**Kick-off memo: 7 m CNC profile machining centre, three axes**

Window, facade and vehicle-body shops drill and mill long profiles by hand template. They need a CNC machining centre that works the top face of a clamped bar.

**Work**
- Aluminium and light steel profiles up to 7 m, 250 mm wide, 180 mm high and 150 kg; or two jobs of up to 2.8 m, each with its own zero.
- Holding points no more than 1.2 m apart on a full bar.
- A 10 mm cutter at 500 m/min or more in aluminium.
- At least five tools, up to 3 kg each, changed without the operator.
- Rapid travel of at least 50 m/min along the bar and 25 m/min across and vertically.
- Hole positions within 0.5 mm over the full length.

**Site**
- Indoor workshop with chips and cutting mist. The floor is uneven by up to 10 mm.
- Footprint 10.5 x 2.5 m, height 2.3 m, mass 4.5 t.
- Supply: 400 V three-phase, 12 kW; air at 6 bar through G1/2.
- One person clears the chips from the front.

**Safety**
- Nothing may close near hands with more than 150 N.
- A stop brakes first, then removes power (category 1).
- Guard distances to ISO 13855.

**Business**
- 40 machines a year. Works cost aim: 60,000 euros.
- We are an ordinary machine builder with welding, painting, sheet metal, turning, milling and assembly. Foundries, forges, moulders, extruders, gear cutters, jobbing machinists and component dealers are within reach.

# The design

**1. What the cut and the bar ask for**

- A 10 mm cutter at 500 m/min needs 15,900 rpm. I buy a 5.5 kW, 18,000 rpm air-cooled spindle with an ISO 30 taper: π x 0.010 x 18,000 = 565 m/min.
- Its rated torque is 4.4 N m. At a 5 mm radius that is 880 N, the cutting load for every axis and clamp. At top speed, power limits the torque to 2.9 N m.
- The bar weighs 150 kg, so the clamps carry 1,500 N.

**2. Move the head, not the bar**

- Feeding a 7 m bar past a fixed head needs 14 m of floor; we have 10.5 m. The head travels.
- A column behind the bar would reach 613 mm forward from the rear rail. The same beam on a leg at each side spans 770 mm and, loaded in the middle, bends about an eighth as far. I choose a travelling portal.
- The beam is a 200 x 300 x 8 box. Its 300 mm face takes two rails 210 mm apart. With the cutter at its lowest, 415 mm under the beam's axis, 880 N x 415 / 210 puts a couple of 1.7 kN on the rails, shared by two blocks each.
- The electrical cabinet stands at the left end. Behind the machine, its 590 mm would make the depth 2.77 m.

**3. A bed that 4.5 t allows**

- A mineral casting of 8.40 x 0.95 x 0.66 m, half hollow, weighs about 6 t. An iron casting needs a large pattern for 40 pieces a year.
- I weld four S235 box beams, two low and two high, with 4 mm webs and ten 8 mm ribs. The open middle takes hoses and lets chips fall.
- Welding distorts, so the rail and rack seats carry stock. After stress relief a jobbing shop mills and taps them all in one set-up. The 0.5 mm position target rests on this, and 40 beds a year do not pay for our own 8.4 m mill.
- Six foot stations with two M24 jacks each level the bed.

**4. Seven metres of drive**

- A 40 mm ball screw of this length whirls near 100 rpm. At 40 mm lead, 50 m/min needs 1,250 rpm. A rack has no such limit.
- The ground helical rack comes in four lengths of 2,000 mm, 300 whole teeth each, so the pitch runs on across the joints.
- The pinion advances 200 mm a turn. Through a 10:1 reducer, 3,000 rpm gives 60 m/min. The 4.8 N m motor gives 4.8 x 10 / 0.0318 = 1.5 kN, about 1.4 kN after losses. The reducer's 112 N m peak sets 3.5 kN.
- The moving mass is estimated at 350 kg. Stopping from 1 m/s in 0.12 s takes 2.9 kN.
- Only the rear side is driven. With the cutter at the front, 880 N x 709 mm, measured to the rack's teeth, twists the portal; blocks 600 mm apart take 1.0 kN sideways. A second drive would cost more than this warrants.
- Two 195 J hydraulic buffers at each end face 0.5 x 350 x 1² = 175 J, and about 50 J from the motor's rotor. If the drive still pushes, 3.5 kN over their 25 mm stroke adds 88 J: 313 of 390 J. A pair of 136 J each would take only 272 J. One buffer can bear 195 / 313 = 62% of the blow, so how evenly the two share it must be tested.

**5. Short axes share one drive**

- Y and Z use 25 x 10 ball screws: 30 m/min at 3,000 rpm. Motor bracket, bearings, coupling and nut housing are common.
- Y: 2π x 2.4 / 0.010 x 0.9 = 1.36 kN against 880 N.
- Z: 2.9 N m gives 1.6 kN. An allowance of 70 kg for the slide takes 0.7 kN, leaving 0.9 kN. Its motor has a spring-applied brake.
- An angular-contact pair locates each screw at the motor. The far bearing floats 1.5 mm each way, so heat does not load the screw.
- The Z motor stands in line on top, at about 1.95 m. The 2.3 m limit allows this, so no belt is needed.

**6. Holding bars of any section**

- Eight clamps slide on their own pair of rails, between the portal's legs. Eight motorised clamps would add eight servo axes; the cost aim decides for pushing them by hand, with a spring-applied 1,200 N brake on each.
- A 50 mm cylinder grips with 1.17 kN at 6 bar. At 0.7 bar it closes with π/4 x 50² x 0.07 = 137 N. A safety valve withholds full pressure until reset.
- The stroke is 50 mm. Six jaw places 48 mm apart stretch the opening from 8 to 298 mm.
- Two zero stops rise 100 mm on guided cylinders. Lowered, they lie 23 mm under the clamp decks, so a full bar passes over.
- Six acetal forks past the bar's right end hold the tools by their flange grooves.

**7. Materials and processes at 40 a year**

- Structure: laser-cut S235 plate and sawn box section, welded. Covers: folded 2 mm DC01, powder coated. Neither needs dedicated tooling.
- Portal and carriage: welded, then seats and bearing lands milled on a jobbing boring mill.
- Jaws, slide plate and bearing blocks: 6061-T6 from bar or plate. Jaw pads, shoe guides and forks: acetal.
- Bought: size 25 rails, rack, reducer, servos, ball screws, spindle, cylinders, valves, energy chains, drives and controls.

**8. Leads, air and chips**

- The main chain is fed near the middle of a trough behind the bed, so it spans only half the travel. A second chain crosses the beam to the head.
- Clamp hoses lie in pierced trays on the ribs, with a rolling loop for each clamp.
- Four full-depth chip trays and a short middle one slide out forward. The middle one is 500 mm deep to come out behind a guard post; two chutes feed it.

**9. Making and assembly**

1. Weld, stress-relieve, mill and paint the bed; level it on its jacks.
2. Fit rails, rack, zero stops, tool rack and clamps.
3. Build portal, carriage, slide and spindle on the bench.
4. Lower the portal onto its blocks. Fit the X drive; wide screw holes in the portal's rear sole let the tooth mesh be set.
5. Erect the rear wall, then fit apron, guard arms and trays.
6. Fit cabinet and console; connect cables and air.
7. Test the stop circuit and cut a trial profile.

For service, the cable duct along the apron comes off first, and at four panels a guard arm too; then screws and a quarter-turn lock free each panel. A pump greases the X blocks and pinion.

**10. Check against the brief**

- Length 7 m: met; 7,300 mm of travel covers both bar ends and the tool rack.
- Section: met; the jaws open 298 mm and the carriage passes 205 mm above the clamp decks.
- 150 kg bar: carried by the clamps; to be tested.
- Two 2.8 m jobs: met; the shorter zone is 3,150 mm.
- Holding points: met, 0.98 m apart when the clamps are spread evenly. The sixth clamp's small chain limits it to an estimated 260 mm left and 1,360 mm right of x = 965 mm, measured from the middle guard arm; the even spread lies within this. The seventh clamp meets that chain an estimated 260 mm left of x = 2,130 mm.
- Cutting speed: met, 565 m/min. Steel: to be tested.
- Tools: six, met in number. Unattended change: met for every bar. At the rack the spindle's gauge plane is only 110 mm above the clamp decks, the mist bottle beside it reaches 172 mm back toward the bar, and the head backs about 45 mm out of a fork. The rack therefore stands 280 mm past the end of a 7 m bar, which leaves 280 - 172 - 45 = 63 mm. At 80 mm, bars both longer than 6.86 m and higher than 110 mm would be in the way. Fork grip at 3 kg: to be tested.
- Rapids: met by gearing, 60 and 30 m/min.
- Position within 0.5 mm: to be tested. For each kelvin a 7 m aluminium bar grows about 0.08 mm more than the steel bed, so 6 K takes nearly all of it; a temperature correction in the controller must be worked out first.
- Uneven floor: met; the jacks lower 8 mm and raise 15 mm.
- Chips and mist: not shown. The bed rails have cover strips and the cabinet door a seal, but the rack, the ball screws and the Y and Z rails lie open; covers for them must be worked out, or a long run in chips and mist must prove that they last without.
- Envelope: met; 9.46 x 2.18 x 2.06 m with the cabinet door shut.
- Mass: estimated 4.05 t, 2.1 t of it the bed; a tenth more would still pass, and guard screens use part of that. To be weighed.
- Supply: 400 V and G1/2, met. 12 kW: met; all four motors at full rating take 5.5 + 1.5 + 0.75 + 0.9 = 8.65 kW, the 24 V supply 0.48 kW and the lamps 0.12 kW, which leaves 2.75 kW for losses.
- Chips from the front: met; the middle tray must also be lifted and moved aside, round the guard post.
- Closing force: **missed**. While the stop circuit is tripped, jaws shut and zero stops rise with 137 N (150 N comes at 0.76 bar, so the low-pressure regulator's spread must be tested), but at full pressure a sinking stop closes the gap above its cylinder, and an opening jaw the slot in the deck behind its shoe, each with about 1.0 kN. If someone stays behind the light beam at reset, the jaws can also close with 1.17 kN. A stop must get air to sink, and a jaw full pressure to open, only while the guard screens called for below are locked; these also keep hands from the jaws at full pressure.
- Category 1 stop: provided; times to be tested.
- ISO 13855: **missed**. A single beam needs 1,600 x 0.12 + 1,200 = 1,392 mm even for the X stop alone. It stands 943 mm from the nearest path of the spindle's axis and only about 720 mm from the portal's front end, and nothing senses a person who stays behind it. I traded this for depth; it must be settled before sale. On the right the beam also ends 0.8 m short of the end wall, so a hand can reach the moving portal there without crossing it. Screens close to the apron and the end cover, as far as the end wall, and across the gap between console column and cabinet, locked until portal and spindle stand still, must replace the light beams and leave nobody room behind them; how they open for a 7 m bar has to be worked out. The model below has neither these screens nor the air interlocks that depend on them, and it can't be released without them.
- Cost: not costed; parts prices and working hours must be added up against the 60,000 euros before release. Hand-set clamps, the welded bed, the single X drive and shared Y and Z parts serve it.

Other trade-offs: either light barrier stops the whole machine, so nobody loads one zone while the other is cut. With only two clamps, friction at an assumed 0.2 holds 2 x 2 x 0.2 x 1,170 = 936 N against 880 N; short jobs need a third clamp, for 1,404 N, and a test. A bar that slips can be thrown, so the controller refuses to cut a bar that fewer than three jaws grip, or more if the test, made with cutting mist on the pads, finds a friction under 880 / (6 x 1,170) = 0.125.

design.py (build123d, millimetres) builds the pieces and their assembly, and ends with product, the parts list, where each made piece names the folder of its shop programs. Its other words: bodies: what moves as one, the first standing still; joins: how the copies of a body hold; joints: a tree, each at 0 in the pose drawn; stops: copies that meet at the end of a range; couples: gears, screws, belts and cables; cables: drawn only; order: each copy with the way it comes from, and how far; show: about six seconds of the product at work; carries: the load of its use; yearly: how many are made in a year; spec: the ratings, loads, sizes and flows of such a product; drives: what moves each axis; tools: tool points with their payload; unit: two parts of one bought reducer or screw. Part 1 of 7:

FILE: design.py
"""A 7 m three-axis machining centre for profiles: a travelling portal over a bed with eight clamps."""
import math

from build123d import *


RIGHT, LEFT, BACK, FRONT, UP, DOWN = (1, 0, 0), (-1, 0, 0), (0, 1, 0), (0, -1, 0), (0, 0, 1), (0, 0, -1)


def row(count, pitch, middle=0):
    return [middle + (k - (count - 1) / 2) * pitch for k in range(count)]


def grid(us, vs):
    return [(u, v) for u in us for v in vs]


def ring(diameter, angles=(45, 135, 225, 315)):
    return [(diameter / 2 * math.cos(math.radians(a)), diameter / 2 * math.sin(math.radians(a))) for a in angles]


# Fasteners and shop standards
PITCH = {3: 0.5, 4: 0.7, 5: 0.8, 6: 1, 8: 1.25, 10: 1.5, 12: 1.75, 16: 2, 24: 3}
CLEAR = {3: 3.4, 4: 4.5, 5: 5.5, 6: 6.6, 8: 9, 10: 11}
SINK = {5: 10, 6: 11, 8: 15}
CAP_HEAD = {3: (5.5, 2.5), 4: (7, 3), 5: (8.5, 4), 6: (10, 5), 8: (13, 6), 10: (16, 8)}  # ISO 4762: head, key
BUTTON_HEAD = {5: (9.5, 2.75, 3), 6: (10.5, 3.3, 4)}  # ISO 7380: head, height, key
SHEET_PILOT, SHEET_CLEAR = 3.8, 5.5  # for 4.8 tapping screws
CLINCH_HOLE = 6.4  # for M5 self-clinching nuts
SHEET, LEAD_IN, PLAY = 2, 0.5, 0.05
PORT_D, CORD_D, ARM_PORT_D, STRIP_PORT_D, BUSH_GRIP = 30, 16, 10, 7, 0.3  # holes for cable bushes, and the bushes' oversize
AIR_INLET_D, AIR_INLET_PITCH, AIR_INLET_LEN, AIR_INLET_AT = 20.955, 1.814, 14, (-83, 0, 38)  # ISO 228 G1/2

# Apron and feet share one pitch along the bed
PANEL_PITCH, PANELS = 775, 10
PANEL_XS = row(PANELS, PANEL_PITCH)
FOOT_XS = row(6, 2 * PANEL_PITCH)
BAY_XS = row(5, 2 * PANEL_PITCH)
FOOT_W, FOOT_H, FOOT_WALL, FOOT_LEN = 180, 120, 6, 1410
FOOT_Y, FOOT_Z = 685, 80
JACK_YS = row(2, 1320)
JACK_D, JACK_LEN, PAD_D, PAD_T, PAD_SEAT = 24, 80, 120, 12, 8
BOSS_W, BOSS_T = 70, 25
BOSS_Z = FOOT_Z - FOOT_H / 2 + FOOT_WALL
BASE_Z = FOOT_Z + FOOT_H / 2

# Bed: two lower and two upper box beams, tied by webs and ribs
BED_X0, BED_LEN = -PANELS * PANEL_PITCH / 2, 8400  # a multiple of four rail pitches, so that seats and rails share their holes
BED_X1, BED_X = BED_X0 + BED_LEN, BED_X0 + BED_LEN / 2
BED_W, BED_TOP = 950, 800
LOWER_W, LOWER_H, LOWER_WALL = 100, 250, 5
UPPER_W, UPPER_H, UPPER_WALL = 250, 150, 6
LOWER_YS, UPPER_YS = (LOWER_W / 2, BED_W - LOWER_W / 2), (135, BED_W - UPPER_W / 2)
LOWER_TOP, UPPER_Z0 = BASE_Z + LOWER_H, BED_TOP - UPPER_H
WELL_Y0, WELL_Y1 = UPPER_YS[0] + UPPER_W / 2, UPPER_YS[1] - UPPER_W / 2
WELL_Y = (WELL_Y0 + WELL_Y1) / 2
WEB_T, WEBS, RIB_T, END_T = 4, 3, 8, 15
RIB_XS = [BED_X0 + PANEL_PITCH * (k + 1) for k in range(PANELS)]
RIB_NOTCH_Z, RIB_HOLE_D, RIB_HOLE_Z = 470, 160, 300
END_SCREWS = grid((300, 730), (250, 700))
BED_EARTH = (900, 330)
WEB_PORT_D, WEB_PORT_XS = 100, row(3, 985, 65)  # clear of the ribs in every web
WEB_PORT_X, WEB_PORT_Z = BED_X - BED_LEN / WEBS + WEB_PORT_XS[0], (LOWER_TOP + UPPER_Z0) / 2
HOSE_TRAY_W, HOSE_TRAY_H, HOSE_TRAY_HOLE_D, HOSE_TRAY_PITCH = 130, 24, 100, 125

# Size 25 profile rails with narrow ball blocks, on milled seats
RAIL_W, RAIL_H, RAIL_PITCH, RAIL_GRIP = 23, 22, 60, 13
RAIL_WAIST = [(11.5, 0), (11.5, 6), (8.5, 9), (8.5, 13), (11.5, 16), (11.5, 20), (9.5, 22)]
BLOCK_W, BLOCK_L, BLOCK_H, BLOCK_GAP, BLOCK_THREAD = 48, 84, 40, 5.5, 8
BLOCK_HOLES = grid(row(2, 35), row(2, 35))
SEAT_W, SEAT_T, SEAT_SHOULDER, SEAT_THREAD = 40, 20, 4, 14
RAIL_COVER_T = 0.3
DATUM_D, DATUM_LEN, DATUM_OUT = 4, 16, 6  # two pins that a pair of blocks is pushed against
DATUM_OFF = (BLOCK_W + DATUM_D) / 2
RAIL_Z = BED_TOP + SEAT_T
BLOCK_TOP = RAIL_Z + BLOCK_H
GUIDE_H = SEAT_T + BLOCK_H
X_RAIL_YS, CLAMP_RAIL_DY = (70, 840), 258
CLAMP_RAIL_YS = row(2, 2 * CLAMP_RAIL_DY, WELL_Y)
BED_SEAT_LEN, BED_RAIL_LEN = BED_LEN / 4, BED_LEN / 2

# Helical rack and pinion, module 2, drawn to their pitch line
PINION_LEAD, PINION_TEETH, RACK_TEETH, REDUCER_RATIO = 200, 30, 300, 10
RACK_LEN = RACK_TEETH * PINION_LEAD / PINION_TEETH  # whole teeth, so that the pitch runs on across each joint
RACK_H, RACK_W, RACK_PITCH, RACK_HOLE_Y, RACK_GRIP, RACK_Y = 24, 22, 125, 8, 17, 914
RACK_XS = row(4, RACK_LEN, BED_X1 - 2 * RACK_LEN)
PINION_R = PINION_LEAD / (2 * math.pi)
PINION_Y = RACK_Y + RACK_W + PINION_R

# Apron, bright strip, chip trays
APRON_Y, APRON_Z0, APRON_TOP, APRON_SEAM = -60, 400, 920, 3
APRON_KNEE, APRON_BELLY, APRON_BROW = 480, 745, 885
APRON_SLOTS = [(360, 645), (510, 565)]  # length, height
APRON_SLOT_W, LOCK_Z, LOCK_D = 10, 440, 19
PANEL_SCREW_DX, STRIP_SCREW_DX = 360, 305
STRIP_Z, STRIP_H, STRIP_T, STRIP_WALL = 800, 60, 20, 3
STRIP_X0, STRIP_X1, STRIP_PORTS = 43, 3777, (30, 70)
STRIP_SCREW_XS = (PANEL_XS[5] + STRIP_SCREW_DX, PANEL_XS[7] + STRIP_SCREW_DX, PANEL_XS[9] - STRIP_SCREW_DX)
BUTTON_XS = {-1: (3030, 2600, 1880, 1620), 1: (1075, 1655, 2450, 3030)}
BUTTON_THREAD, BUTTON_WAY = 16, 26
GUN_XS = {-1: 3330, 1: 780}
CARRIER_W, CARRIER_WALL, BRACKET_T = 40, 5, 8
KEEPER_Y, KEEPER_H, KEEPER_T = 16, 25, 6
RUNNER_W, RUNNER_T, RUNNER_TOP, RUNNER_RAMP, RUNNER_STOP = 25, 3, 124, (10, 110, 30), 20  # its ramp: from, to, drop
TRAY_W, TRAY_D, TRAY_Z0, TRAY_FACE, TRAY_LIP = 1310, 840, 22, 112, 26
MIDDLE_TRAY_D, CHUTE_LIP, CHUTE_LEN, CHUTE_SLOPE = 500, (480, 145), 360, 45  # short, to come out behind the middle arm's post
HANDLE_XS, HANDLE_SPAN, HANDLE_D, HANDLE_OUT, HANDLE_Z = row(2, 755), 160, 10, 45, 58
ROSE_D, ROSE_H, ROSE_FLOOR = 28, 14, 2

# Light barrier arms
ARM_DX = PANEL_XS[-1] + (PANEL_SCREW_DX + STRIP_SCREW_DX) / 2
ARM_XS, ARM_SCREW_ZS = (-ARM_DX, 0, ARM_DX), row(2, 44)
ARM_SCREWS = grid(row(2, PANEL_SCREW_DX - STRIP_SCREW_DX), ARM_SCREW_ZS)
ARM_W, ARM_LEN, ARM_WALL, ROOT_W, ROOT_H, ROOT_T = 30, 545, 3, 82, 74, 6
ARM_PAD_T, BLADE_PAD_W, BLADE_PAD_T, BLADE_PAD_YS = 12, 18, 6, (-535, -425)
ARM_Y = APRON_Y - ROOT_T
ARM_PORT_YS = (-50, 70 - ARM_LEN)
COLLAR_DY, COLLAR_LEN, COLLAR_WALL = -200, 70, 4
BLADE_DYS, BLADE_LEN, BLADE_T, SENSOR_DYS = (-440, -490), 290, 8, (-625, -675)
POST_W, POST_Z0, PLUG_T = 30, 170, 12
POST_Y = ARM_Y - ARM_LEN + 30
LEVELLER_D, LEVELLER_LEN, LEVELLER_NUT_H = 16, 190, 14.8

# Clamps, measured from the middle between their blocks
CLAMP_XS = (-3375, -1562, -1405, -850, 535, 965, 2130, 2850)
CLAMP_W, CLAMP_T, CLAMP_L, DECK_Z, KEEL_Z, KEEL_L = 110, 6, 570, 85, -50, 440
DECK_STOCK = 1  # faced off after welding, in one set-up with the feet
DECK_UNDER = DECK_Z + DECK_STOCK - CLAMP_T
CLAMP_FOOT_T, CLAMP_FOOT_L, CLAMP_EAR, EAVES_Z = 8, 80, 103, 61
BRAKE_X, BRAKE_L, BRAKE_HOLES = 76, 40, grid(row(2, 26), [15])
JAW_W, JAW_L, JAW_H, JAW_GRIP, JAW_SCREW_PITCH = 50, 45, 95, 25, 24
FIXED_JAW_Y, JAW_PAD_T, JAW_PAD_H = -CLAMP_RAIL_DY, 10, 60
PAD_SCREWS, PAD_STEP = grid(row(2, 32), [45]), 14
JAW_STROKE, SHOE_L, SHOE_W, SHOE_Y, TONGUE_W, SHOE_PLAY = 50, 300, 50, -15, 24, 0.5
TENON_H, JAW_PLATE_W, JAW_PLATE_T, JAW_DOWELS = 2, 22, 12, grid(row(2, 32), [0])
SHOE_TOP, SHOE_SHOULDER = SHOE_PLAY - TENON_H, -11  # from the deck
SHOE_BOTTOM = SHOE_TOP - SHOE_W
WAY_YS, WAY_W, WAY_H, WAY_T, WAY_PLAY, WAY_SCREWS = (-152, 72), 82, 60.5, 15, 0.2, row(2, 66)  # the shoe's two guides
SHOE_HOLE_YS = row(12, JAW_SCREW_PITCH)
JAW_PLACES = (1, 0, 5, 5, 1, 1, 1, 2)  # which of the six coarse places each moving jaw stands in
BULKHEAD_Y, BULKHEAD_T = 150, 10
CYLINDER_W, CYLINDER_L, CYLINDER_Z, CYLINDER_BORE, ROD_D, ROD_THREAD = 64, 90, 46.5, 50, 20, 10
CYLINDER_HOLES = grid(row(2, 50), row(2, 50))
FLOAT_H, FLOAT_T, FLOAT_LEN, FLOAT_SINK, FLOAT_SCREWS = 24, 12, 17, 5.5, row(2, 36)  # floating coupling between rod and shoe
WORK_X, WORK_LEN, WORK_W, WORK_H, WORK_WALL, WORK_SLOT = 1332, 1740, 100, 60, 3, (160, 14)
WORK_CLAMPS = (4, 5, 6)

# Zero stops and tool rack, each on a bridge across the well of the bed
STOP_XS, STOP_W, STOP_H, STOP_T, STOP_TOP, STOP_STROKE = (-3600, 250), 430, 160, 10, 1022, 100
STOP_NOSE, BAR_LEN = (15, 87), 7000  # the nose reaches past the fixed jaws' pads
BRIDGE_T, BRIDGE_Z, BRIDGE_TAB, STOP_BRIDGE_T = 12, 830, (130, 50), 20
BRIDGE_HOLES = grid(row(2, 34), row(2, 60))
LIFTER_T, LIFTER_W, LIFTER_H, LIFTER_Z0, LIFTER_DY = 64, 148, 144, -85, -90  # guided cylinder, set forward to where the work lies
LIFTER_BORE, LIFTER_ROD_D, LIFTER_RODS, LIFTER_PLATE_T, LIFTER_SINK = 50, 25, row(2, 110), 22, 9
LIFTER_HOLES = grid(row(2, 67), row(2, 70, LIFTER_Z0 + LIFTER_H / 2))
STOP_SCREWS, STOP_SCREW_Z, STOP_SINK = row(4, 30), 1010, 6.5
STORE_X, STORE_Y, STORE_Z, STORE_T, POCKET_YS = STOP_XS[0] + BAR_LEN + 280, WELL_Y - 30, 1055, 6, row(6, 75)  # so far past the longest bar that the mist bottle clears it
FORK_T, FORK_W, FORK_HOLES, STORE_REACH = 6, 66, grid([52], row(2, 36)), 110
FLANGE_D, GROOVE_D, GROOVE_W, GROOVE_Z, GROOVE_FLANK = 50, 44.3, 3.75, -11.1, math.radians(30)  # ISO 7388-1, size 30: a vee of 60 degrees
FORK_LAND, FORK_SEAT, FORK_THROAT, FORK_TIP, FORK_MOUTH = 3.4, GROOVE_D + 0.2, GROOVE_D - 1.2, (-8, -18), 3
FORK_BEVEL, FORK_Z = (FORK_T - FORK_LAND) / 2, GROOVE_Z - FORK_T / 2 + 0.2

# Portal: x from the middle of its beam
PORTAL_X, X_TRAVEL, OVERRUN = -530, (-2740, 4560), 30  # the switch meets a flag at each end of the travel; the buffers stand further out
X_RANGE = (X_TRAVEL[0] - OVERRUN, X_TRAVEL[1] + OVERRUN)
BEAM_W, BEAM_H, BEAM_WALL, BEAM_Y0, BEAM_Y1, BEAM_Z = 200, 300, 8, 55, 890, 1340
BEAM_END_T, BEAM_TOP = 15, BEAM_Z + BEAM_H / 2
END_LAND, REAR_LAND_X = 2, -85  # milled off the beam's end plates after welding, under the Y screw's bearings
BEAM_VENTS = grid([-60], row(2, 220))
SOLE_T, CAP_T, LEG_T = 19, 10, 8
LEG_Z0 = BLOCK_TOP + SOLE_T
LEG_H = BEAM_Z - BEAM_H / 2 - CAP_T - LEG_Z0
LEG_X, LEG_TOP, LEG_FOOT, LEG_RECESS = -35, 105, 250, 10
LEG_LEAN = math.atan2(LEG_FOOT - LEG_TOP, LEG_H)
FRONT_LEG_YS, REAR_LEG_YS, HAUNCH_Z, HAUNCH_LEAN = (40, 180), (780, 905), 120, math.radians(35)
HAUNCH_TOP = LEG_H - LEG_T * math.sin(HAUNCH_LEAN)
HAUNCH_REACH = (HAUNCH_TOP - HAUNCH_Z) * math.tan(HAUNCH_LEAN)
WING_X, WING_TOE, WING_KNEE = 340, 40, 250
X_BLOCK_XS = (-335, 265)
FRONT_SOLE, REAR_SOLE = (-380, 310, -40, 115), (-380, 425, -60, 72)  # x0, x1, y0, y1 about the rail
SOLE_DATUMS = grid(X_BLOCK_XS, [DATUM_OFF])
COVER_SCREWS = [(-100, 235), (100, 235), (-195, 35), (195, 35)]
COVER_SLOT, COVER_SLOT_XS, COVER_SLOT_Z = (85, 8), row(4, 78), 95
HAUNCH_SCREWS = grid((45, 100), (22, 60))
FACE_X0, FACE_T, HATCH_D, HATCH_AT, HATCH_RING = -68, 15, 105, (25, -52), 88
FACE_SCREWS = [*grid((-50, 78), row(2, 256)), (14, 90)]
END_BLOCK_XS, END_BLOCK_H, END_BLOCK_SCREWS = (-162, -70), 280, grid([-82], row(3, 100))
DUCT_OUT, DUCT_WALL, DUCT_DROP, DUCT_T = 165, 120, 255, 3
DUCT_Y = (BEAM_Y0 + BEAM_Y1) / 2
DUCT_SCREWS = grid((72, 248), row(3, 370))
PUMP_AT, JUNCTION_AT, DUCT_PORT, UNIT_SCREWS = (180, -150), (180, 180), (180, 330), row(2, 80)
Y_CHAIN_X, Y_CHAIN_D, Y_CHAIN_R, Y_GUIDE_YS, Y_GUIDE_W = -30, 40, 165, (330, 885), 100
Y_GUIDE_SCREW_YS, Y_CHAIN_FIXED = (370, 835, 865), 780
REACH_W, REACH_H, REACH_WALL, REACH_LEN, REACH_X, REACH_Z = 100, 60, 6, 235, 40, 1425
REACH_END = BEAM_Y1 + BEAM_END_T + REACH_LEN
CHAIN_SETBACK = 150  # the chain ends left of its arm, so that its loop stays whole up to the right buffer
LEAD_SETBACK, LEAD_TURN_Y = CHAIN_SETBACK + 20, 1090  # where its leads turn back to the arm
CHAIN_PLATE_T, CHAIN_PLATE_LAP, CHAIN_PLATE_SCREWS = 8, 110, grid(row(2, 50), (-25, -90))  # from the arm's end
CHAIN_END_SCREWS = row(2, 150)
X_BUFFER_DYS, X_BUFFER_D, X_BUFFER_LEN, X_BUFFER_STROKE, X_BUFFER_OUT = (70, -49), 33, 142, 25, 45  # beside the front and the rear rail
STAND_W, STAND_T, STAND_GUSSET, SOLE_NOTCH_X = 42, 20, (120, 45), 280
SWITCH_D, SWITCH_LEN, SWITCH_GAP, X_SWITCH_Y, FLAG_H, FLAG_LEN = 8, 50, 1.5, 130, 38, 60  # every home switch is passed sideways
LEG_PORT, BEAM_PORT, PORTAL_EARTH = (20, 120), (160, 40), (40, 850)

# X drive: servo, planetary reducer and pinion on a plate that sets the mesh
X_DRIVE_X, MESH_T, MESH_SCREW_Y = 365, 12, 885
MESH_SCREW_XS, MESH_HOLE_D, MESH_BACK = row(4, 45, -22.5), 13, 55  # wide holes, to set the mesh
GUARD_W, GUARD_H, GUARD_FRONT, GUARD_SCREW_XS, END_WASHER_T = 84, 54, -27, row(2, 50), 4
REDUCER_D, REDUCER_LEN, REDUCER_PILOT, REDUCER_RING, REDUCER_SHAFT = 90, 90, 60, 74, 20
X_SERVO = dict(flange=130, pilot=110, circle=145, screw=8, shaft=22, out=45, length=115)
Y_SERVO = dict(flange=80, pilot=70, circle=90, screw=6, shaft=19, out=35, length=85)
Z_SERVO = dict(Y_SERVO, length=95)
SERVO_FLANGE_T, ENCODER_LEN, BRAKE_LEN, KEY_W = 10, 23, 32, 6

# Ball screw drives of Y and Z, measured outward from the plate that carries the motor bracket
SCREW_D, SCREW_LEAD, SCREW_OFF = 25, 10, 30
JOURNAL_D, BEARING_D, BEARING_W, SHOULDER_D, COLLAR_D, STUB_D = 17, 40, 12, 33, 22, 14
MOUNT_W, MOUNT_LEN, MOUNT_FLOOR, MOUNT_SPIGOT, CHAMBER_D = 80, 95, 3, 4, 64
NIP = 0.3  # by which a clamped ring or hub stands proud of its seat
PAIR_TOP = MOUNT_FLOOR + 2 * BEARING_W
CHAMBER_Z = PAIR_TOP - NIP
RETAINER_T, RETAINER_RING, LOCKNUT_LEN, COUPLING_Z, COUPLING_LEN = 8, 51, 13, 43, 45
KEY_HOLE_D, KEY_HOLE_ZS = 20, row(2, 28, COUPLING_Z + COUPLING_LEN / 2)
NUT_D, NUT_FLANGE, NUT_FLANGE_T, NUT_FLATS = 40, 62, 12, 48  # DIN 69051 flanged nut
NUT_HOLES = ring(51, (45, 90, 135, 225, 270, 315))
HOUSING_W, HOUSING_LEN, HOUSING_BACK, HOUSING_GRIP = 104, 50, 25, 10
HOUSING_HOLES = grid(row(2, 76), row(2, 28))
TAIL_T, TAIL_Z, TAIL_FLOAT, CAP_D, CAP_H, CAP_HOLES = 20, 3, 1.5, 58, 14, ring(49, (90, 270))
TAIL_BORE, CAP_NOSE = TAIL_Z + BEARING_W + TAIL_FLOAT, TAIL_Z - TAIL_FLOAT  # the tail bearing floats both ways
BUFFER_D, BUFFER_LEN, Y_BUFFER_LEN, Y_BUFFER_DZ, Z_BUFFER_AT = 20, 30, 15, 58, (-18, 38)
Y_SWITCH_Y, TONGUE_GAP, Z_SWITCH_AT = 68, 12, (-27, 300)

# Y axis on the beam's left face, and the carriage
Y_RANGE, Y_RAIL_LEN, Y_RAIL_Y, Y_RAIL_DZS = (-23, 455), 840, 467, row(2, 210)
Y_SCREW_X = -BEAM_W / 2 - SCREW_OFF
Y_MOUNT_Y = BEAM_Y1 + BEAM_END_T - END_LAND
Y_SPAN = Y_MOUNT_Y - (BEAM_Y0 - BEAM_END_T + END_LAND - TAIL_T)
CAR_X, CAR_Y, CAR_W, CAR_T, CHEEK_T = -BEAM_W / 2 - GUIDE_H, 250, 340, 19, 10
CAR_Z0, CAR_Z1, CAR_ROOF_T = -190, 350, 15  # from the beam's axis
Y_BLOCK_DYS = row(2, 248)
CAR_DATUMS = grid(Y_BLOCK_DYS, [Y_RAIL_DZS[1] + DATUM_OFF])
CAR_RELIEF, CAR_LAND_TOP, CAR_CLAMP_HOLES = 1, 140, grid(row(2, 260), (170, 320))
CHEEK_OUT, CHEEK_STEP, CHEEK_NECK, CHEEK_BACK, CHEEK_BRIDGE, CHEEK_SCREW = 168, 216, 75, 54, 160, (-95, -147)
BOX_PLATE_T, BOX_PLATE_Z0 = 6, 220

# Z axis and spindle
Z_RANGE, Z_RAIL_DYS, Z_BLOCK_ZS = (-290, 10), row(2, 160), (1500, 1625)
Z_RAIL_LEN = CAR_Z1 - CAR_Z0
Z_SCREW_X = CAR_X - CAR_T - SCREW_OFF
Z_MOUNT_Z = BEAM_Z + CAR_Z1 + CAR_ROOF_T
Z_NUT_Z = BEAM_Z + CAR_Z1 - BUFFER_LEN - Z_RANGE[1] - HOUSING_LEN / 2
Z_SPAN = Z_MOUNT_Z - (Z_NUT_Z + Z_RANGE[0] - HOUSING_LEN / 2 - BUFFER_LEN - TAIL_T)
Z_TAIL_W, Z_TAIL_BACK, Z_TAIL_SCREWS, Z_TAIL_GRIP = 110, 28, row(2, 92), 48
Z_TAIL_SEAT, Z_TAIL_SUNK = (118, 24), 1  # milled into the carriage plate in one set-up with the Z seats
Z_TAIL_FOOT = SCREW_OFF + Z_TAIL_SUNK
SLIDE_X, SLIDE_T, SLIDE_W, SLIDE_Z0, SLIDE_Z1 = CAR_X - CAR_T - GUIDE_H, 19, 222, 1375, 1672
SPINDLE_OFF, SPINDLE_W, SPINDLE_Z, SPINDLE_FOOT_T = 85, 130, 1325, 15
SLIDE_SINK, SLIDE_DATUMS = 9, [(Z_RAIL_DYS[1] + DATUM_OFF, z - SPINDLE_Z) for z in Z_BLOCK_ZS]
SPINDLE_X = SLIDE_X - SLIDE_T - SPINDLE_OFF
NOSE_LEN, SPINDLE_LEN, RELEASE_LEN, FAN_LEN, TOOL_LEN = 55, 375, 55, 50, 110
SPINDLE_HOLES, SPINDLE_DOWELS = grid(row(2, 156), (80, 235, 330)), [(-78, 175), (78, 300)]  # each dowel is shut in by a Z block
TAPER_D, TAPER_LEN = 31.75, 48  # ISO 30, 7:24
SPINDLE_BEARING_ZS = (14, 330)
BOTTLE_D, BOTTLE_H, BOTTLE_AT, BOTTLE_SCREWS = 100, 200, (-122, -35), grid(row(2, 40), [225])

# Junction box on the carriage, measured from the foot of its back wall
BOX_X, BOX_Y, BOX_Z = CAR_X + CHEEK_BACK + BOX_PLATE_T, 295, 1570
BOX_D, BOX_W, BOX_H, BOX_LIPS, BOX_SEAM, HOOD_TOP, HOOD_HEM, HOOD_OUT = 150, 250, 355, (5, 103), -20, 390, 325, 190
BOX_SCREWS, LID_SCREWS, HOOD_SCREW_XS = grid((22, 86), (25, 115)), grid((-8, 113), row(3, 125, 165)), (35, 115)
BOARD_W, BOARD_H, BOARD_T, BOARD_AT, BOARD_LIFT = 120, 90, 1.6, (54, 225), 8
BOARD_HOLES, BOARD_PLUG_X, BOARD_PLUG_YS = grid(row(2, 110), row(2, 80)), 46, row(3, 24)
VALVES_AT, BOX_OUTLET, OUTLET_SIZE, BOX_EARTH = (-60, 190), (-68, 307), (96, 50), (54, 70)
CHAIN_PORT_SIZE = (2 * Y_CHAIN_D + 10, Y_CHAIN_D + 10)
Y_CHAIN_END_SCREWS = grid(row(2, 106), row(2, 36))

# Rear wall with the chain trough, and the end wall
WALL_X0, WALL_Y, WALL_TOP = BED_X0 - END_T, 1380, 2060
RIB_PITCH, RIBS_A_SHEET, WALL_SHEETS, WALL_SHEET_T = 133, 8, 8, 0.6
WALL_SHEET_W = RIB_PITCH * RIBS_A_SHEET
WALL_LEN = WALL_SHEETS * WALL_SHEET_W
WALL_X, WALL_X1 = WALL_X0 + WALL_LEN / 2, WALL_X0 + WALL_LEN
FRAME_W, FRAME_H, FRAME_WALL, SILL_WALL, PURLIN_WALL = 120, 60, 3, 5, 2
FRAME_Y = WALL_Y - FRAME_W / 2
WALL_POST_XS = [WALL_X0 + FRAME_H / 2, *(x for at in (-1750, 400, 1780) for x in row(2, FRAME_H + 4, at)), WALL_X1 - FRAME_H / 2]
WALL_SCREW_XS = row(2, (RIBS_A_SHEET - 2) * RIB_PITCH)
SILL_SCREWS, SILL_EARTH = grid([65], row(2, 70)), (WALL_X0 + 200, FRAME_Y - 25)
LAMP_XS, LAMP_LEN, LAMP_Y, LAMP_SCREW_XS = (-1500, 1500), 1580, 1280, row(2, 1610)
TROUGHS, TROUGH_Y0, TROUGH_Y1, TROUGH_Z, TROUGH_H = 4, 1130, 1318, 1035, 65
TROUGH_LEN = WALL_LEN / TROUGHS
TROUGH_SCREW_XS, TROUGH_SCREW_Y = row(3, 900), 1298
SKIRT_Y, SKIRT_H, SKIRT_T = 1142, 430, 2
X_CHAIN_Y, X_CHAIN_D, X_CHAIN_R, X_CHAIN_LOOP, X_CHAIN_FIXED = 1215, 60, 185, 1775, 202
VALVE_BOX_X, VALVE_BOX_W, VALVE_BOX_D, VALVE_BOX_H, VALVE_BOX_Z = -3060, 1120, 80, 210, 815
VALVE_BOX_SCREWS, ISLAND_SCREWS = grid(row(2, VALVE_BOX_W + 28), (30, 170)), grid(row(2, 320), [110])
SAFETY_VALVE_X, SAFETY_VALVE_SIZE, SAFETY_VALVE_SCREWS = 330, (120, 90, 55), grid(row(2, 144), [0])
END_WALL_Y0, END_PANEL_T, END_PANEL_YS = APRON_Y, 1.5, row(3, 560)
END_STOP_AT = (-75, APRON_Y, STRIP_Z - BASE_Z)  # a second stop button, at the far end

# Console column and control cabinet, each measured from its front right corner
CAB_X, PLINTH_T, ROOF_T = WALL_X0, 8, 3
CAB_Z = BASE_Z + PLINTH_T
COLUMN_Y, COLUMN_W, COLUMN_D, COLUMN_H = -190, 530, 430, 1864
CABINET_Y, CABINET_W, CABINET_H = 790, 820, 1849
CABINET_D = WALL_Y - CABINET_Y
LINTEL_W, LINTEL_Z, LINTEL_PORT, SILL_Z = 100, 1945, (60, 60), 950
CORNER_STRIP_W, COLUMN_PLUG_AT = 130, (45, 1725)
CABINET_DOOR, COLUMN_DOOR, DOOR_LAP = (660, 1600, 920), (300, 900, 1150), 25  # width, height, middle
DOOR_DEPTH, DOOR_SWING, SEAL_W, SEAL_H, SEAL_INSET = 16, 120, 12, 17, 7  # the seal is drawn free
HINGE_X, HINGE_Z, HINGE_YS, HINGE_W, HINGE_T, KNUCKLE_D = 365, 20, row(3, 700), 60, 6, 12
HINGE_SCREWS = {"fixed": grid([22], row(2, 36)), "moving": grid([-42], row(2, 36))}
DOOR_LOCKS, CAM_LEN, CAM_T, CAM_RAMP = grid([-300], row(2, 1000)), 45, 3, (12, 4)
PC_AT, PC_SCREWS = (-330, COLUMN_D, 1150), grid(row(2, 200), row(2, 240))
AIR_BOX_W, AIR_BOX_D, AIR_BOX_H, AIR_WING_H = 480, 180, 510, 770
AIR_WINDOW, GAUGE_XS, GAUGE_Z, GAUGE_THREAD, AIR_UNIT_AT = (410, 270, 175), (-370, -150), 410, 22, (-300, 200)
COLUMN_FEET, CABINET_FEET = [(-440, -90), (-480, 380)], [(-770, 50), (-770, 540)]
FAN_AT, FAN_SIZE, VENT_AT, VENT_SIZE, ISOLATOR_AT = (-725, 1005), (160, 300), (-330, 1700), (130, 120), (300, 1350)
CHASSIS_W, CHASSIS_H, CHASSIS_T, CHASSIS_AT, SPACER_LEN = 540, 1300, 3, (-360, 930), 28
CHASSIS_SCREWS = grid(row(2, 490), row(2, 1250))
DRIVE_SIZE, DRIVE_ATS = (70, 220, 190), [(x, 130) for x in row(3, 95, -110)]
INVERTER_SIZE, INVERTER_AT, CONTROL_SIZE, CONTROL_AT = (150, 280, 200), (150, 130), (260, 160, 90), (-60, 470)
RESISTOR_SIZE, RESISTOR_AT, DRIVE_PLUGS, INVERTER_PLUGS, CONTROL_PLUGS = (80, 200, 40), (170, 470), 6, 5, 4
EARTH_AT, DOOR_EARTH, EARTH_T = (185, -400), (250, -600), 2.5
DIN_LEN, DIN_ZS, DIN_SCREWS = 480, (-250, -480), row(2, 450)  # EN 60715 rails, 35 x 7.5
DIN_UNITS = {"Contactor": (55, 0, (-180, -120)), "Safety relay": (68, 0, [-52]), "Power supply": (85, 0, [30]), "Terminal strip": (130, 0, [145]),
             "Drive breakers": (216, 1, [-100]), "Fuse block": (60, 1, [60])}  # width, rail, places
GLAND_AT, GLAND_D, TROUGH_PORT, TROUGH_PORT_Z = (-600, 300), 25, (150, 50), TROUGH_Z + 33
COLUMN_PORTS, COLUMN_SIDE_PORT = [(-170, 700), (-110, 300)], (60, 560)
# Sealed entries of the cabinet: each lead's place and diameter
LAMP_ENTRY, ISLAND_ENTRY, ISLAND_ENTRY_D = (LAMP_Y, 1960), (1085, 700), 56
ISLAND_LEADS = {"bus": ((0, 14), 7), "air": ((0, -4), 10), "low air": ((-14, -8), 6), "valve": ((-14, 8), 5), "earth": ((14, 8), 5), "stop": ((14, -10), 5)}
TROUGH_LEADS = {"head air": (-54, 8), "junction": (-45, 7), "spindle": (-32, 14), "Y encoder": (-18, 8), "Y motor": (-7, 10), "X motor": (6, 10), "X encoder": (17, 8),
                "Z motor": (28, 10), "Z encoder": (39, 8), "board": (49, 8), "earth": (57, 5)}
TABLE_W, TABLE_D, TABLE_TOP, TABLE_HEM, TABLE_Y = 390, 300, 640, 290, -130

# Console, measured from its pivot and its underside
PIVOT_AT, CONSOLE_Z, CONSOLE_ANGLE, SWIVEL_RANGE = (CAB_X - 55, COLUMN_Y - 48), 935, 15, (-15, 30)
CONSOLE_W, CONSOLE_D, CONSOLE_H, CONSOLE_INSET, CONSOLE_PLATE_T = 455, 160, 860, 30, 10
CONSOLE_X, CONSOLE_FRONT = CONSOLE_INSET - CONSOLE_W / 2, CONSOLE_INSET - CONSOLE_D
SCREEN_Z, BEZEL, SCREEN, SCREEN_HOLE = 655, (440, 396), (320, 240), (390, 346)
SCREEN_SCREWS = grid(row(2, 414), row(2, 370))
GLASS = (330, 250)  # its rim lies behind the bezel
STOP_BUTTON_AT, START_BUTTON_ATS, PANEL_THREAD = (-90, 398), [(95, 392), (150, 392)], 22
DESK = [(0, 255), (-180, 130), (-180, 62), (0, 62)]
KEYBOARD_SCREWS, PENDANT_SCREWS, PENDANT_AT, CORD_AT = grid(row(2, 400), row(2, 140)), row(2, 80), (-170, -120), (-40, -60)
BACK_SCREWS, FLOOR_PORT = grid(row(2, CONSOLE_W - 28), (60, 430, 800)), (-110, -60)  # the leads leave downward, clear of the column
LUG_XS, LUG_T, BACKER_T, BACKER_LEN = (-65, 35), 6, 8, 970
PIVOT_D, WASHER_D, WASHER_T, DISCS_FREE, DISCS_FITTED = 12, 40, 3.5, 8.2, 6.5  # 3 kN on each friction washer
LIMIT_R, LIMIT_D, LIMIT_LEN, LIMIT_PLAY, LIMIT_ANGLE = 40, 10, 12, 0.25, 205


def on(point, normal, along=None):
    """The place at point whose z is normal and whose x is along."""
    return Location(Plane(point, x_dir=along or (RIGHT if abs(normal[0]) < 0.5 else BACK), z_dir=normal))


def holes(way, points, diameter, depth):
    """Holes from the face that looks that way."""
    with Locations(*[on(p, way) for p in points]):
        Hole(diameter / 2, depth)


def tapped(way, points, size, depth):
    """Blind threads, with the tap drill's run-out under them."""
    with Locations(*[on(p, way) for p in points]):
        CounterBoreHole((size - PITCH[size]) / 2, size / 2, depth, depth + 2 * PITCH[size])


def sunk(way, points, size, depth, through):
    """Clearance holes that sink a cap screw's head."""
    with Locations(*[on(p, way) for p in points]):
        CounterBoreHole(CLEAR[size] / 2, SINK[size] / 2, depth, through)


def pierce(points, diameter):
    with Locations(*points):
        Circle(diameter / 2, mode=Mode.SUBTRACT)


def window(point, width, height, radius=5):
    with Locations(point):
        RectangleRounded(width, height, radius, mode=Mode.SUBTRACT)


def panel(u0, u1, v0, v1, radius=0):
    with Locations(((u0 + u1) / 2, (v0 + v1) / 2)):
        RectangleRounded(u1 - u0, v1 - v0, radius) if radius else Rectangle(u1 - u0, v1 - v0)


def brick(x0, x1, y0, y1, z0, z1, mode=Mode.ADD):
    with Locations(((x0 + x1) / 2, (y0 + y1) / 2, (z0 + z1) / 2)):
        Box(x1 - x0, y1 - y0, z1 - z0, mode=mode)


def peg(way, points, diameter, length, mode=Mode.ADD):
    """Cylinders that stand on the points and run that way."""
    with Locations(*[on(p, way) for p in points]):
        Cylinder(diameter / 2, length, align=(Align.CENTER, Align.CENTER, Align.MIN), mode=mode)


def hollow_section(plane, width, height, wall):
    with BuildSketch(plane) as section:
        RectangleRounded(width, height, 2 * wall)
        RectangleRounded(width - 2 * wall, height - 2 * wall, wall, mode=Mode.SUBTRACT)
    return section.sketch


def half_section(points):
    """What a turned piece is revolved from: (diameter, z) round its outline."""
    with BuildSketch(Plane.XZ) as section:
        Polygon(*[(d / 2, z) for d, z in points], align=None)
    return section.sketch


def folded(plane, points, thickness, radius=None):
    """The section of a folded sheet: one face runs through the points, the metal lies to its left."""
    radius = radius or thickness
    face = [Vector(*p) for p in points]
    ways = [(b - a).normalized() for a, b in zip(face, face[1:])]
    lefts = [Vector(-w.Y, w.X) for w in ways]
    other = [p + (a + b) * thickness / (1 + a.dot(b)) for p, a, b in zip(face, lefts[:1] + lefts, lefts + lefts[-1:])]
    with BuildSketch(plane) as section:
        Polygon(*face, *other[::-1], align=None)
        for k in range(1, len(face) - 1):
            outer, inner = (face[k], other[k]) if ways[k - 1].cross(ways[k]).Z > 0 else (other[k], face[k])
            fillet(section.vertices().sort_by_distance(outer)[0], radius + thickness)
            fillet(section.vertices().sort_by_distance(inner)[0], radius)
    return section.sketch


def cut_out(plane, point, width, height):
    """An opening through the sheet whose outer face lies in that plane."""
    with BuildSketch(plane) as opening:
        with Locations(point):
            RectangleRounded(width, height, 6)
    extrude(opening.sketch, SHEET, both=True, mode=Mode.SUBTRACT)


def rims(part, diameter, way, level):
    """The round edges of that diameter at that level along an axis."""
    return [e for e in part.edges().filter_by(GeomType.CIRCLE) if abs(2 * e.radius - diameter) < 0.01 and abs(e.arc_center.dot(Vector(way)) - level) < 0.01]


def rail_holes(length):
    return row(round(length / RAIL_PITCH), RAIL_PITCH)


def leg_half_width(z):
    return LEG_FOOT - z * math.tan(LEG_LEAN)


# ---------------------------------------------------------------- Bed

def make_foot_tube():
    with BuildPart() as tube:
        extrude(hollow_section(Plane.XZ, FOOT_W, FOOT_H, FOOT_WALL), FOOT_LEN / 2, both=True)
        holes(DOWN, [(0, y, -FOOT_H / 2) for y in JACK_YS], JACK_D + 1, FOOT_WALL)
        holes(UP, [(x, FRAME_Y - FOOT_Y + y, FOOT_H / 2) for x, y in SILL_SCREWS], CLEAR[8], FOOT_WALL)
    return tube.part


def make_foot_boss():
    with BuildPart() as boss:
        with BuildSketch():
            Rectangle(BOSS_W, BOSS_W)
            pierce([(0, 0)], JACK_D)
        extrude(amount=BOSS_T)
    return boss.part


def make_foot_pad():
    with BuildPart() as pad:
        revolve(half_section([(0, 0), (PAD_D - 1, 0), (PAD_D, 0.5), (PAD_D, PAD_T - 4), (PAD_D - 8, PAD_T), (0, PAD_T)]))
        holes(UP, [(0, 0, PAD_T)], JACK_D + 0.5, PAD_T - PAD_SEAT)
    return pad.part


def make_lower_beam():
    with BuildPart() as beam:
        extrude(hollow_section(Plane.YZ, LOWER_W, LOWER_H, LOWER_WALL), BED_LEN / 4, both=True)
    return beam.part


def make_upper_beam():
    with BuildPart() as beam:
        extrude(hollow_section(Plane.YZ, UPPER_W, UPPER_H, UPPER_WALL), BED_LEN / 4, both=True)
    return beam.part


def make_bed_web():
    with BuildPart() as web:
        with BuildSketch(Plane.XZ):
            panel(-BED_LEN / WEBS / 2, BED_LEN / WEBS / 2, 0, UPPER_Z0 - LOWER_TOP)
            pierce([(x, (UPPER_Z0 - LOWER_TOP) / 2) for x in WEB_PORT_XS], WEB_PORT_D)
        extrude(amount=WEB_T / 2, both=True)
    return web.part


def make_bed_rib():
    """Notched round the four beams; its vee leaves room for the clamps' hoses."""
    front, rear, top = LOWER_YS[0] + WEB_T / 2, LOWER_YS[1] - WEB_T / 2, BED_TOP - 15
    outline = [(LOWER_W, BASE_Z), (BED_W - LOWER_W, BASE_Z), (BED_W - LOWER_W, LOWER_TOP), (rear, LOWER_TOP), (rear, UPPER_Z0), (WELL_Y1, UPPER_Z0),
               (WELL_Y1, top), (WELL_Y1 - 40, top), (WELL_Y + 70, RIB_NOTCH_Z), (WELL_Y - 70, RIB_NOTCH_Z), (WELL_Y0 + 40, top), (WELL_Y0, top),
               (WELL_Y0, UPPER_Z0), (front, UPPER_Z0), (front, LOWER_TOP), (LOWER_W, LOWER_TOP)]
    with BuildPart() as rib:
        with BuildSketch(Plane.YZ):
            Polygon(*[(y, z - BASE_Z) for y, z in outline], align=None)
            pierce([(WELL_Y, RIB_HOLE_Z - BASE_Z)], RIB_HOLE_D)
        extrude(amount=RIB_T / 2, both=True)
    return rib.part


def make_bed_end():
    with BuildPart() as plate:
        with BuildSketch(Plane.YZ):
            panel(0, BED_W, 0, BED_TOP - BASE_Z, 12)
            window((WELL_Y + 35, 335), 320, 360, 60)
            pierce([(y, z - BASE_Z) for y, z in END_SCREWS], 8)
            pierce([(BED_EARTH[0], BED_EARTH[1] - BASE_Z)], 5)
        extrude(amount=END_T)
    return plate.part


def make_seat(length, hole_xs, shoulder_y=-RAIL_W / 2, hole_y=0):
    """A flat that is welded on, then milled with a datum shoulder and tapped."""
    with BuildPart() as seat:
        with BuildSketch(Plane.YZ):
            panel(-SEAT_W / 2, SEAT_W / 2, 0, SEAT_T)
            panel(-SEAT_W / 2, shoulder_y, SEAT_T, SEAT_T + SEAT_SHOULDER)
        extrude(amount=length / 2, both=True)
        tapped(UP, [(x, hole_y, SEAT_T) for x in hole_xs], 6, SEAT_THREAD)
    return seat.part


def make_bed_seat():
    return make_seat(BED_SEAT_LEN, rail_holes(BED_SEAT_LEN))


def make_rack_seat():
    return make_seat(RACK_LEN, row(round(RACK_LEN / RACK_PITCH), RACK_PITCH), 0, RACK_HOLE_Y)


def make_y_seat():
    return make_seat(Y_RAIL_LEN, rail_holes(Y_RAIL_LEN))


def make_z_seat():
    return make_seat(Z_RAIL_LEN, rail_holes(Z_RAIL_LEN))


def make_buffer_stand():
    height = BLOCK_TOP + SOLE_T / 2 - BED_TOP
    with BuildPart() as stand:
        with BuildSketch(Plane.YZ) as outline:
            panel(-STAND_W / 2, STAND_W / 2, 0, height + 25)
            fillet(outline.vertices().group_by(Axis.Y)[-1], 12)
            pierce([(0, height)], X_BUFFER_D)
        extrude(amount=-STAND_T)
    return stand.part


def make_stand_gusset():
    """Ties a buffer stand to the bed, under the path of the portal's sole."""
    length, height = STAND_GUSSET
    with BuildPart() as gusset:
        with BuildSketch(Plane.XZ):
            Polygon((0, 0), (length, 0), (length, 10), (20, height), (0, height), align=None)
        extrude(amount=RIB_T / 2, both=True)
    return gusset.part


def make_home_flag():
    """The switch comes onto its low end."""
    with BuildPart() as flag:
        with BuildSketch(Plane.XZ):
            Polygon((-FLAG_LEN, 0), (10, 0), (10, FLAG_H - 10), (0, FLAG_H), (-FLAG_LEN, FLAG_H), align=None)
        extrude(amount=RIB_T / 2, both=True)
    return flag.part


def make_bridge(thickness=BRIDGE_T, middle=0, screws=BRIDGE_HOLES, size=6):
    """Spans the well of the bed; its tab ends the clamps' travel, or carries the tool rack."""
    half, (tab_w, tab_h) = (WELL_Y1 - WELL_Y0) / 2, BRIDGE_TAB
    low, high, foot = UPPER_Z0 + 20 - BRIDGE_Z, BED_TOP - 20 - BRIDGE_Z, tab_w - 20
    tab = [(middle + y, z) for y, z in ((foot, high), (tab_w / 2, tab_h), (-tab_w / 2, tab_h), (-foot, high))]
    with BuildPart() as bridge:
        with BuildSketch(Plane.YZ):
            Polygon((-half, low), (half, low), (half, high), *tab, (-half, high), align=None)
            pierce([(middle + y, z) for y, z in screws], size)
        extrude(amount=-thickness)
    return bridge.part


def make_stop_bridge():
    return make_bridge(STOP_BRIDGE_T, LIFTER_DY, LIFTER_HOLES, 8)


def make_hose_tray():
    """From one rib's vee to the next; chips fall through its holes."""
    half = HOSE_TRAY_W / 2
    with BuildPart() as tray:
        extrude(folded(Plane.YZ, [(-half, HOSE_TRAY_H), (-half, 0), (half, 0), (half, HOSE_TRAY_H)], SHEET), PANEL_PITCH / 2 - 0.5, both=True)
        holes(DOWN, [(x, 0, 0) for x in row(6, HOSE_TRAY_PITCH)], HOSE_TRAY_HOLE_D, SHEET)
    return tray.part


def make_chip_chute():
    """Between two ribs; leads the chips forward into the short middle tray."""
    with BuildPart() as chute:
        with BuildSketch():
            panel((RIB_T - PANEL_PITCH) / 2, (PANEL_PITCH - RIB_T) / 2, 0, CHUTE_LEN)
        extrude(amount=SHEET)
    return chute.part


def make_tray_runner(depth=TRAY_D):
    """Its ramp lifts a tray from the floor, and its upstand stops it at home."""
    (nose, knee, drop), end = RUNNER_RAMP, depth - 5 + RUNNER_T
    with BuildPart() as runner:
        extrude(folded(Plane.YZ, [(end, RUNNER_STOP), (end, 0), (knee, 0), (nose, -drop)], RUNNER_T), RUNNER_W / 2, both=True)
    return runner.part


def make_middle_runner():
    return make_tray_runner(MIDDLE_TRAY_D)


def make_chip_tray(depth=TRAY_D):
    half, lip = TRAY_W / 2, RUNNER_TOP - TRAY_Z0 + SHEET
    with BuildPart() as tray:
        extrude(folded(Plane.XZ.offset(-5), [(-half - TRAY_LIP + SHEET, lip - SHEET), (-half, lip - SHEET), (-half, 0), (half, 0), (half, lip - SHEET), (half + TRAY_LIP - SHEET, lip - SHEET)], SHEET), 10 - depth)
        extrude(folded(Plane.YZ, [(0, TRAY_FACE), (0, 0), (depth, 0), (depth, TRAY_FACE - 20)], SHEET), half - 5, both=True)
        holes(FRONT, [(x + dx, 0, HANDLE_Z) for x in HANDLE_XS for dx in row(2, HANDLE_SPAN)], CLEAR[5], SHEET)
    return tray.part


def make_middle_tray():
    return make_chip_tray(MIDDLE_TRAY_D)


def make_tray_handle():
    half = HANDLE_SPAN / 2
    with BuildPart() as handle:
        with BuildLine() as path:
            FilletPolyline((-half, 0), (-half, -HANDLE_OUT), (half, -HANDLE_OUT), (half, 0), radius=2 * HANDLE_D)
        with BuildSketch(Plane((-half, 0, 0), z_dir=FRONT)):
            Circle(HANDLE_D / 2)
        sweep(path=path.line)
        tapped(BACK, [(-half, 0, 0), (half, 0, 0)], 5, 12)
    return handle.part


# ---------------------------------------------------------------- Apron and light barrier arms

def apron_screw_xs(side):
    """Where the panels of one half are screwed to their carrier, apart from the strip's and the arms' screws."""
    return [side * (x + dx) for x in PANEL_XS[5:] for dx in (-PANEL_SCREW_DX, PANEL_SCREW_DX)][1:-1]


def make_apron_carrier():
    """Runs from the pad of one arm to the next."""
    with BuildPart() as carrier:
        extrude(hollow_section(Plane.YZ.offset(ROOT_W / 2), CARRIER_W, CARRIER_W, CARRIER_WALL), ARM_DX - ROOT_W)
        holes(FRONT, [(x, -CARRIER_W / 2, 0) for x in (*apron_screw_xs(1), *STRIP_SCREW_XS)], 5, CARRIER_WALL)
    return carrier.part


def make_apron_bracket():
    reach = APRON_Y + SHEET + 10 - (UPPER_YS[0] - UPPER_W / 2)
    with BuildPart() as bracket:
        with BuildSketch(Plane.YZ):
            Polygon((0, 0), (reach, 0), (reach, -15), (-15, -80), (0, -80), align=None)
        extrude(amount=BRACKET_T / 2, both=True)
    return bracket.part


def make_arm_pad():
    with BuildPart() as pad:
        with BuildSketch(Plane.XZ):
            RectangleRounded(ROOT_W, ROOT_H, 5)
            pierce(ARM_SCREWS, 6)
        extrude(amount=-ARM_PAD_T)
    return pad.part


def make_arm_gusset():
    """Leads an arm's load from its pad into the upper beam."""
    reach = APRON_Y + SHEET + ARM_PAD_T - (UPPER_YS[0] - UPPER_W / 2)
    with BuildPart() as gusset:
        with BuildSketch(Plane.YZ):
            Polygon((0, -14), (reach + 16, 30), (reach, 30), (reach, -ROOT_H / 2), (-15, -110), (0, -110), align=None)
        extrude(amount=BRACKET_T / 2, both=True)
    return gusset.part


def make_lock_keeper():
    with BuildPart() as keeper:
        with BuildSketch(Plane.YZ):
            panel(0, KEEPER_T, 0, KEEPER_H)
        extrude(amount=50, both=True)
    return keeper.part


def make_apron_panel():
    knee, belly, brow, top = (z - APRON_Z0 for z in (APRON_KNEE, APRON_BELLY, APRON_BROW, APRON_TOP))
    lean = math.atan2(-APRON_Y, belly - knee)
    slope = Plane((0, 0, knee), x_dir=RIGHT, z_dir=(0, -math.cos(lean), -math.sin(lean)))
    with BuildPart() as apron:
        extrude(folded(Plane.YZ, [(0, top), (-25, top), (APRON_Y, brow), (APRON_Y, belly), (0, knee), (0, 0), (KEEPER_Y, 0)], SHEET), (PANEL_PITCH - APRON_SEAM) / 2, both=True)
        with BuildSketch(slope):
            for length, z in APRON_SLOTS:
                with Locations((0, (z - APRON_KNEE) / math.cos(lean))):
                    SlotOverall(length, APRON_SLOT_W)
        extrude(amount=-SHEET, mode=Mode.SUBTRACT)
        xs = [s * dx for s in (-1, 1) for dx in (PANEL_SCREW_DX, STRIP_SCREW_DX)]
        holes(FRONT, [(x, APRON_Y, STRIP_Z - APRON_Z0 + z) for x, z in grid(xs, (0, *ARM_SCREW_ZS))], CLEAR[6] + 0.4, SHEET)
        holes(FRONT, [(0, 0, LOCK_Z - APRON_Z0)], LOCK_D + 0.4, SHEET)
    return apron.part

def make_strip(side):
    """The bright duct along the apron, which carries the clamps' buttons and their wires."""
    with BuildPart() as strip:
        extrude(hollow_section(Plane.YZ.offset(side * STRIP_X0), STRIP_T, STRIP_H, STRIP_WALL), side * (STRIP_X1 - STRIP_X0))
        holes(BACK, [(x, STRIP_T / 2, 0) for x in apron_screw_xs(side)], 12, STRIP_WALL)
        holes(BACK, [(side * x, STRIP_T / 2, 0) for x in STRIP_SCREW_XS], CLEAR[6], STRIP_WALL)
        holes(FRONT, [(side * x, -STRIP_T / 2, 0) for x in STRIP_SCREW_XS], 12, STRIP_WALL)
        holes(FRONT, [(side * x, -STRIP_T / 2, 0) for x in BUTTON_XS[side]], BUTTON_THREAD + 0.5, STRIP_WALL)
        holes(BACK, [(side * x, STRIP_T / 2, 0) for x in BUTTON_XS[side]], BUTTON_WAY, STRIP_WALL)
        holes(DOWN, [(side * GUN_XS[side], 0, -STRIP_H / 2)], SHEET_PILOT, STRIP_WALL)
        holes(DOWN, [(side * x, 0, -STRIP_H / 2) for inset in STRIP_PORTS for x in (STRIP_X0 + inset, STRIP_X1 - inset)], STRIP_PORT_D, STRIP_WALL)
    return strip.part


def make_left_strip():
    return make_strip(-1)


def make_right_strip():
    return make_strip(1)


def make_arm_root():
    with BuildPart() as root:
        with BuildSketch(Plane.XZ):
            RectangleRounded(ROOT_W, ROOT_H, 5)
            pierce(ARM_SCREWS, CLEAR[6])
        extrude(amount=ROOT_T)
    return root.part


def make_arm():
    with BuildPart() as arm:
        extrude(hollow_section(Plane.XZ, ARM_W, STRIP_H, ARM_WALL), ARM_LEN)
        holes(UP, [(0, COLLAR_DY, STRIP_H / 2)], 3, ARM_WALL)
        holes(UP, [(0, y, STRIP_H / 2) for y in BLADE_DYS], CLEAR[8], ARM_WALL)
        holes(DOWN, [(0, y, -STRIP_H / 2) for y in ARM_PORT_YS], ARM_PORT_D, ARM_WALL)
    return arm.part


def make_arm_collar():
    with BuildPart() as collar:
        extrude(hollow_section(Plane.XZ, ARM_W + 10, STRIP_H + 10, COLLAR_WALL), COLLAR_LEN / 2, both=True)
        holes(UP, [(0, 0, STRIP_H / 2 + 5)], CLEAR[3], COLLAR_WALL)
    return collar.part


def make_blade_pad():
    with BuildPart() as pad:
        with BuildSketch():
            panel(-BLADE_PAD_W / 2, BLADE_PAD_W / 2, *BLADE_PAD_YS)
            pierce(grid([0], BLADE_DYS), 6)
        extrude(amount=BLADE_PAD_T)
    return pad.part


def make_arm_blade():
    """Slotted, so that the light barrier on its tip can be aimed."""
    with BuildPart() as blade:
        with BuildSketch():
            panel(-25, 25, 25 - BLADE_LEN, 25, 6)
            pierce([(0, 0)], CLEAR[6])
            with Locations((0, BLADE_DYS[1] - BLADE_DYS[0])):
                SlotOverall(12, CLEAR[6] + 0.4, mode=Mode.SUBTRACT)
            pierce([(0, y - BLADE_DYS[0]) for y in SENSOR_DYS], CLEAR[5])
        extrude(amount=BLADE_T)
    return blade.part


def make_post(top):
    with BuildPart() as post:
        extrude(hollow_section(Plane.XY, POST_W, POST_W, SHEET), top - POST_Z0)
        holes(BACK, [(0, POST_W / 2, 60)], 4.5, SHEET)
    return post.part


def make_arm_post():
    return make_post(STRIP_Z - STRIP_H / 2)


def make_foot_plug():
    with BuildPart() as plug:
        with BuildSketch():
            RectangleRounded(POST_W + 8, POST_W + 8, 6)
            pierce([(0, 0)], LEVELLER_D)
        extrude(amount=-PLUG_T)
    return plug.part
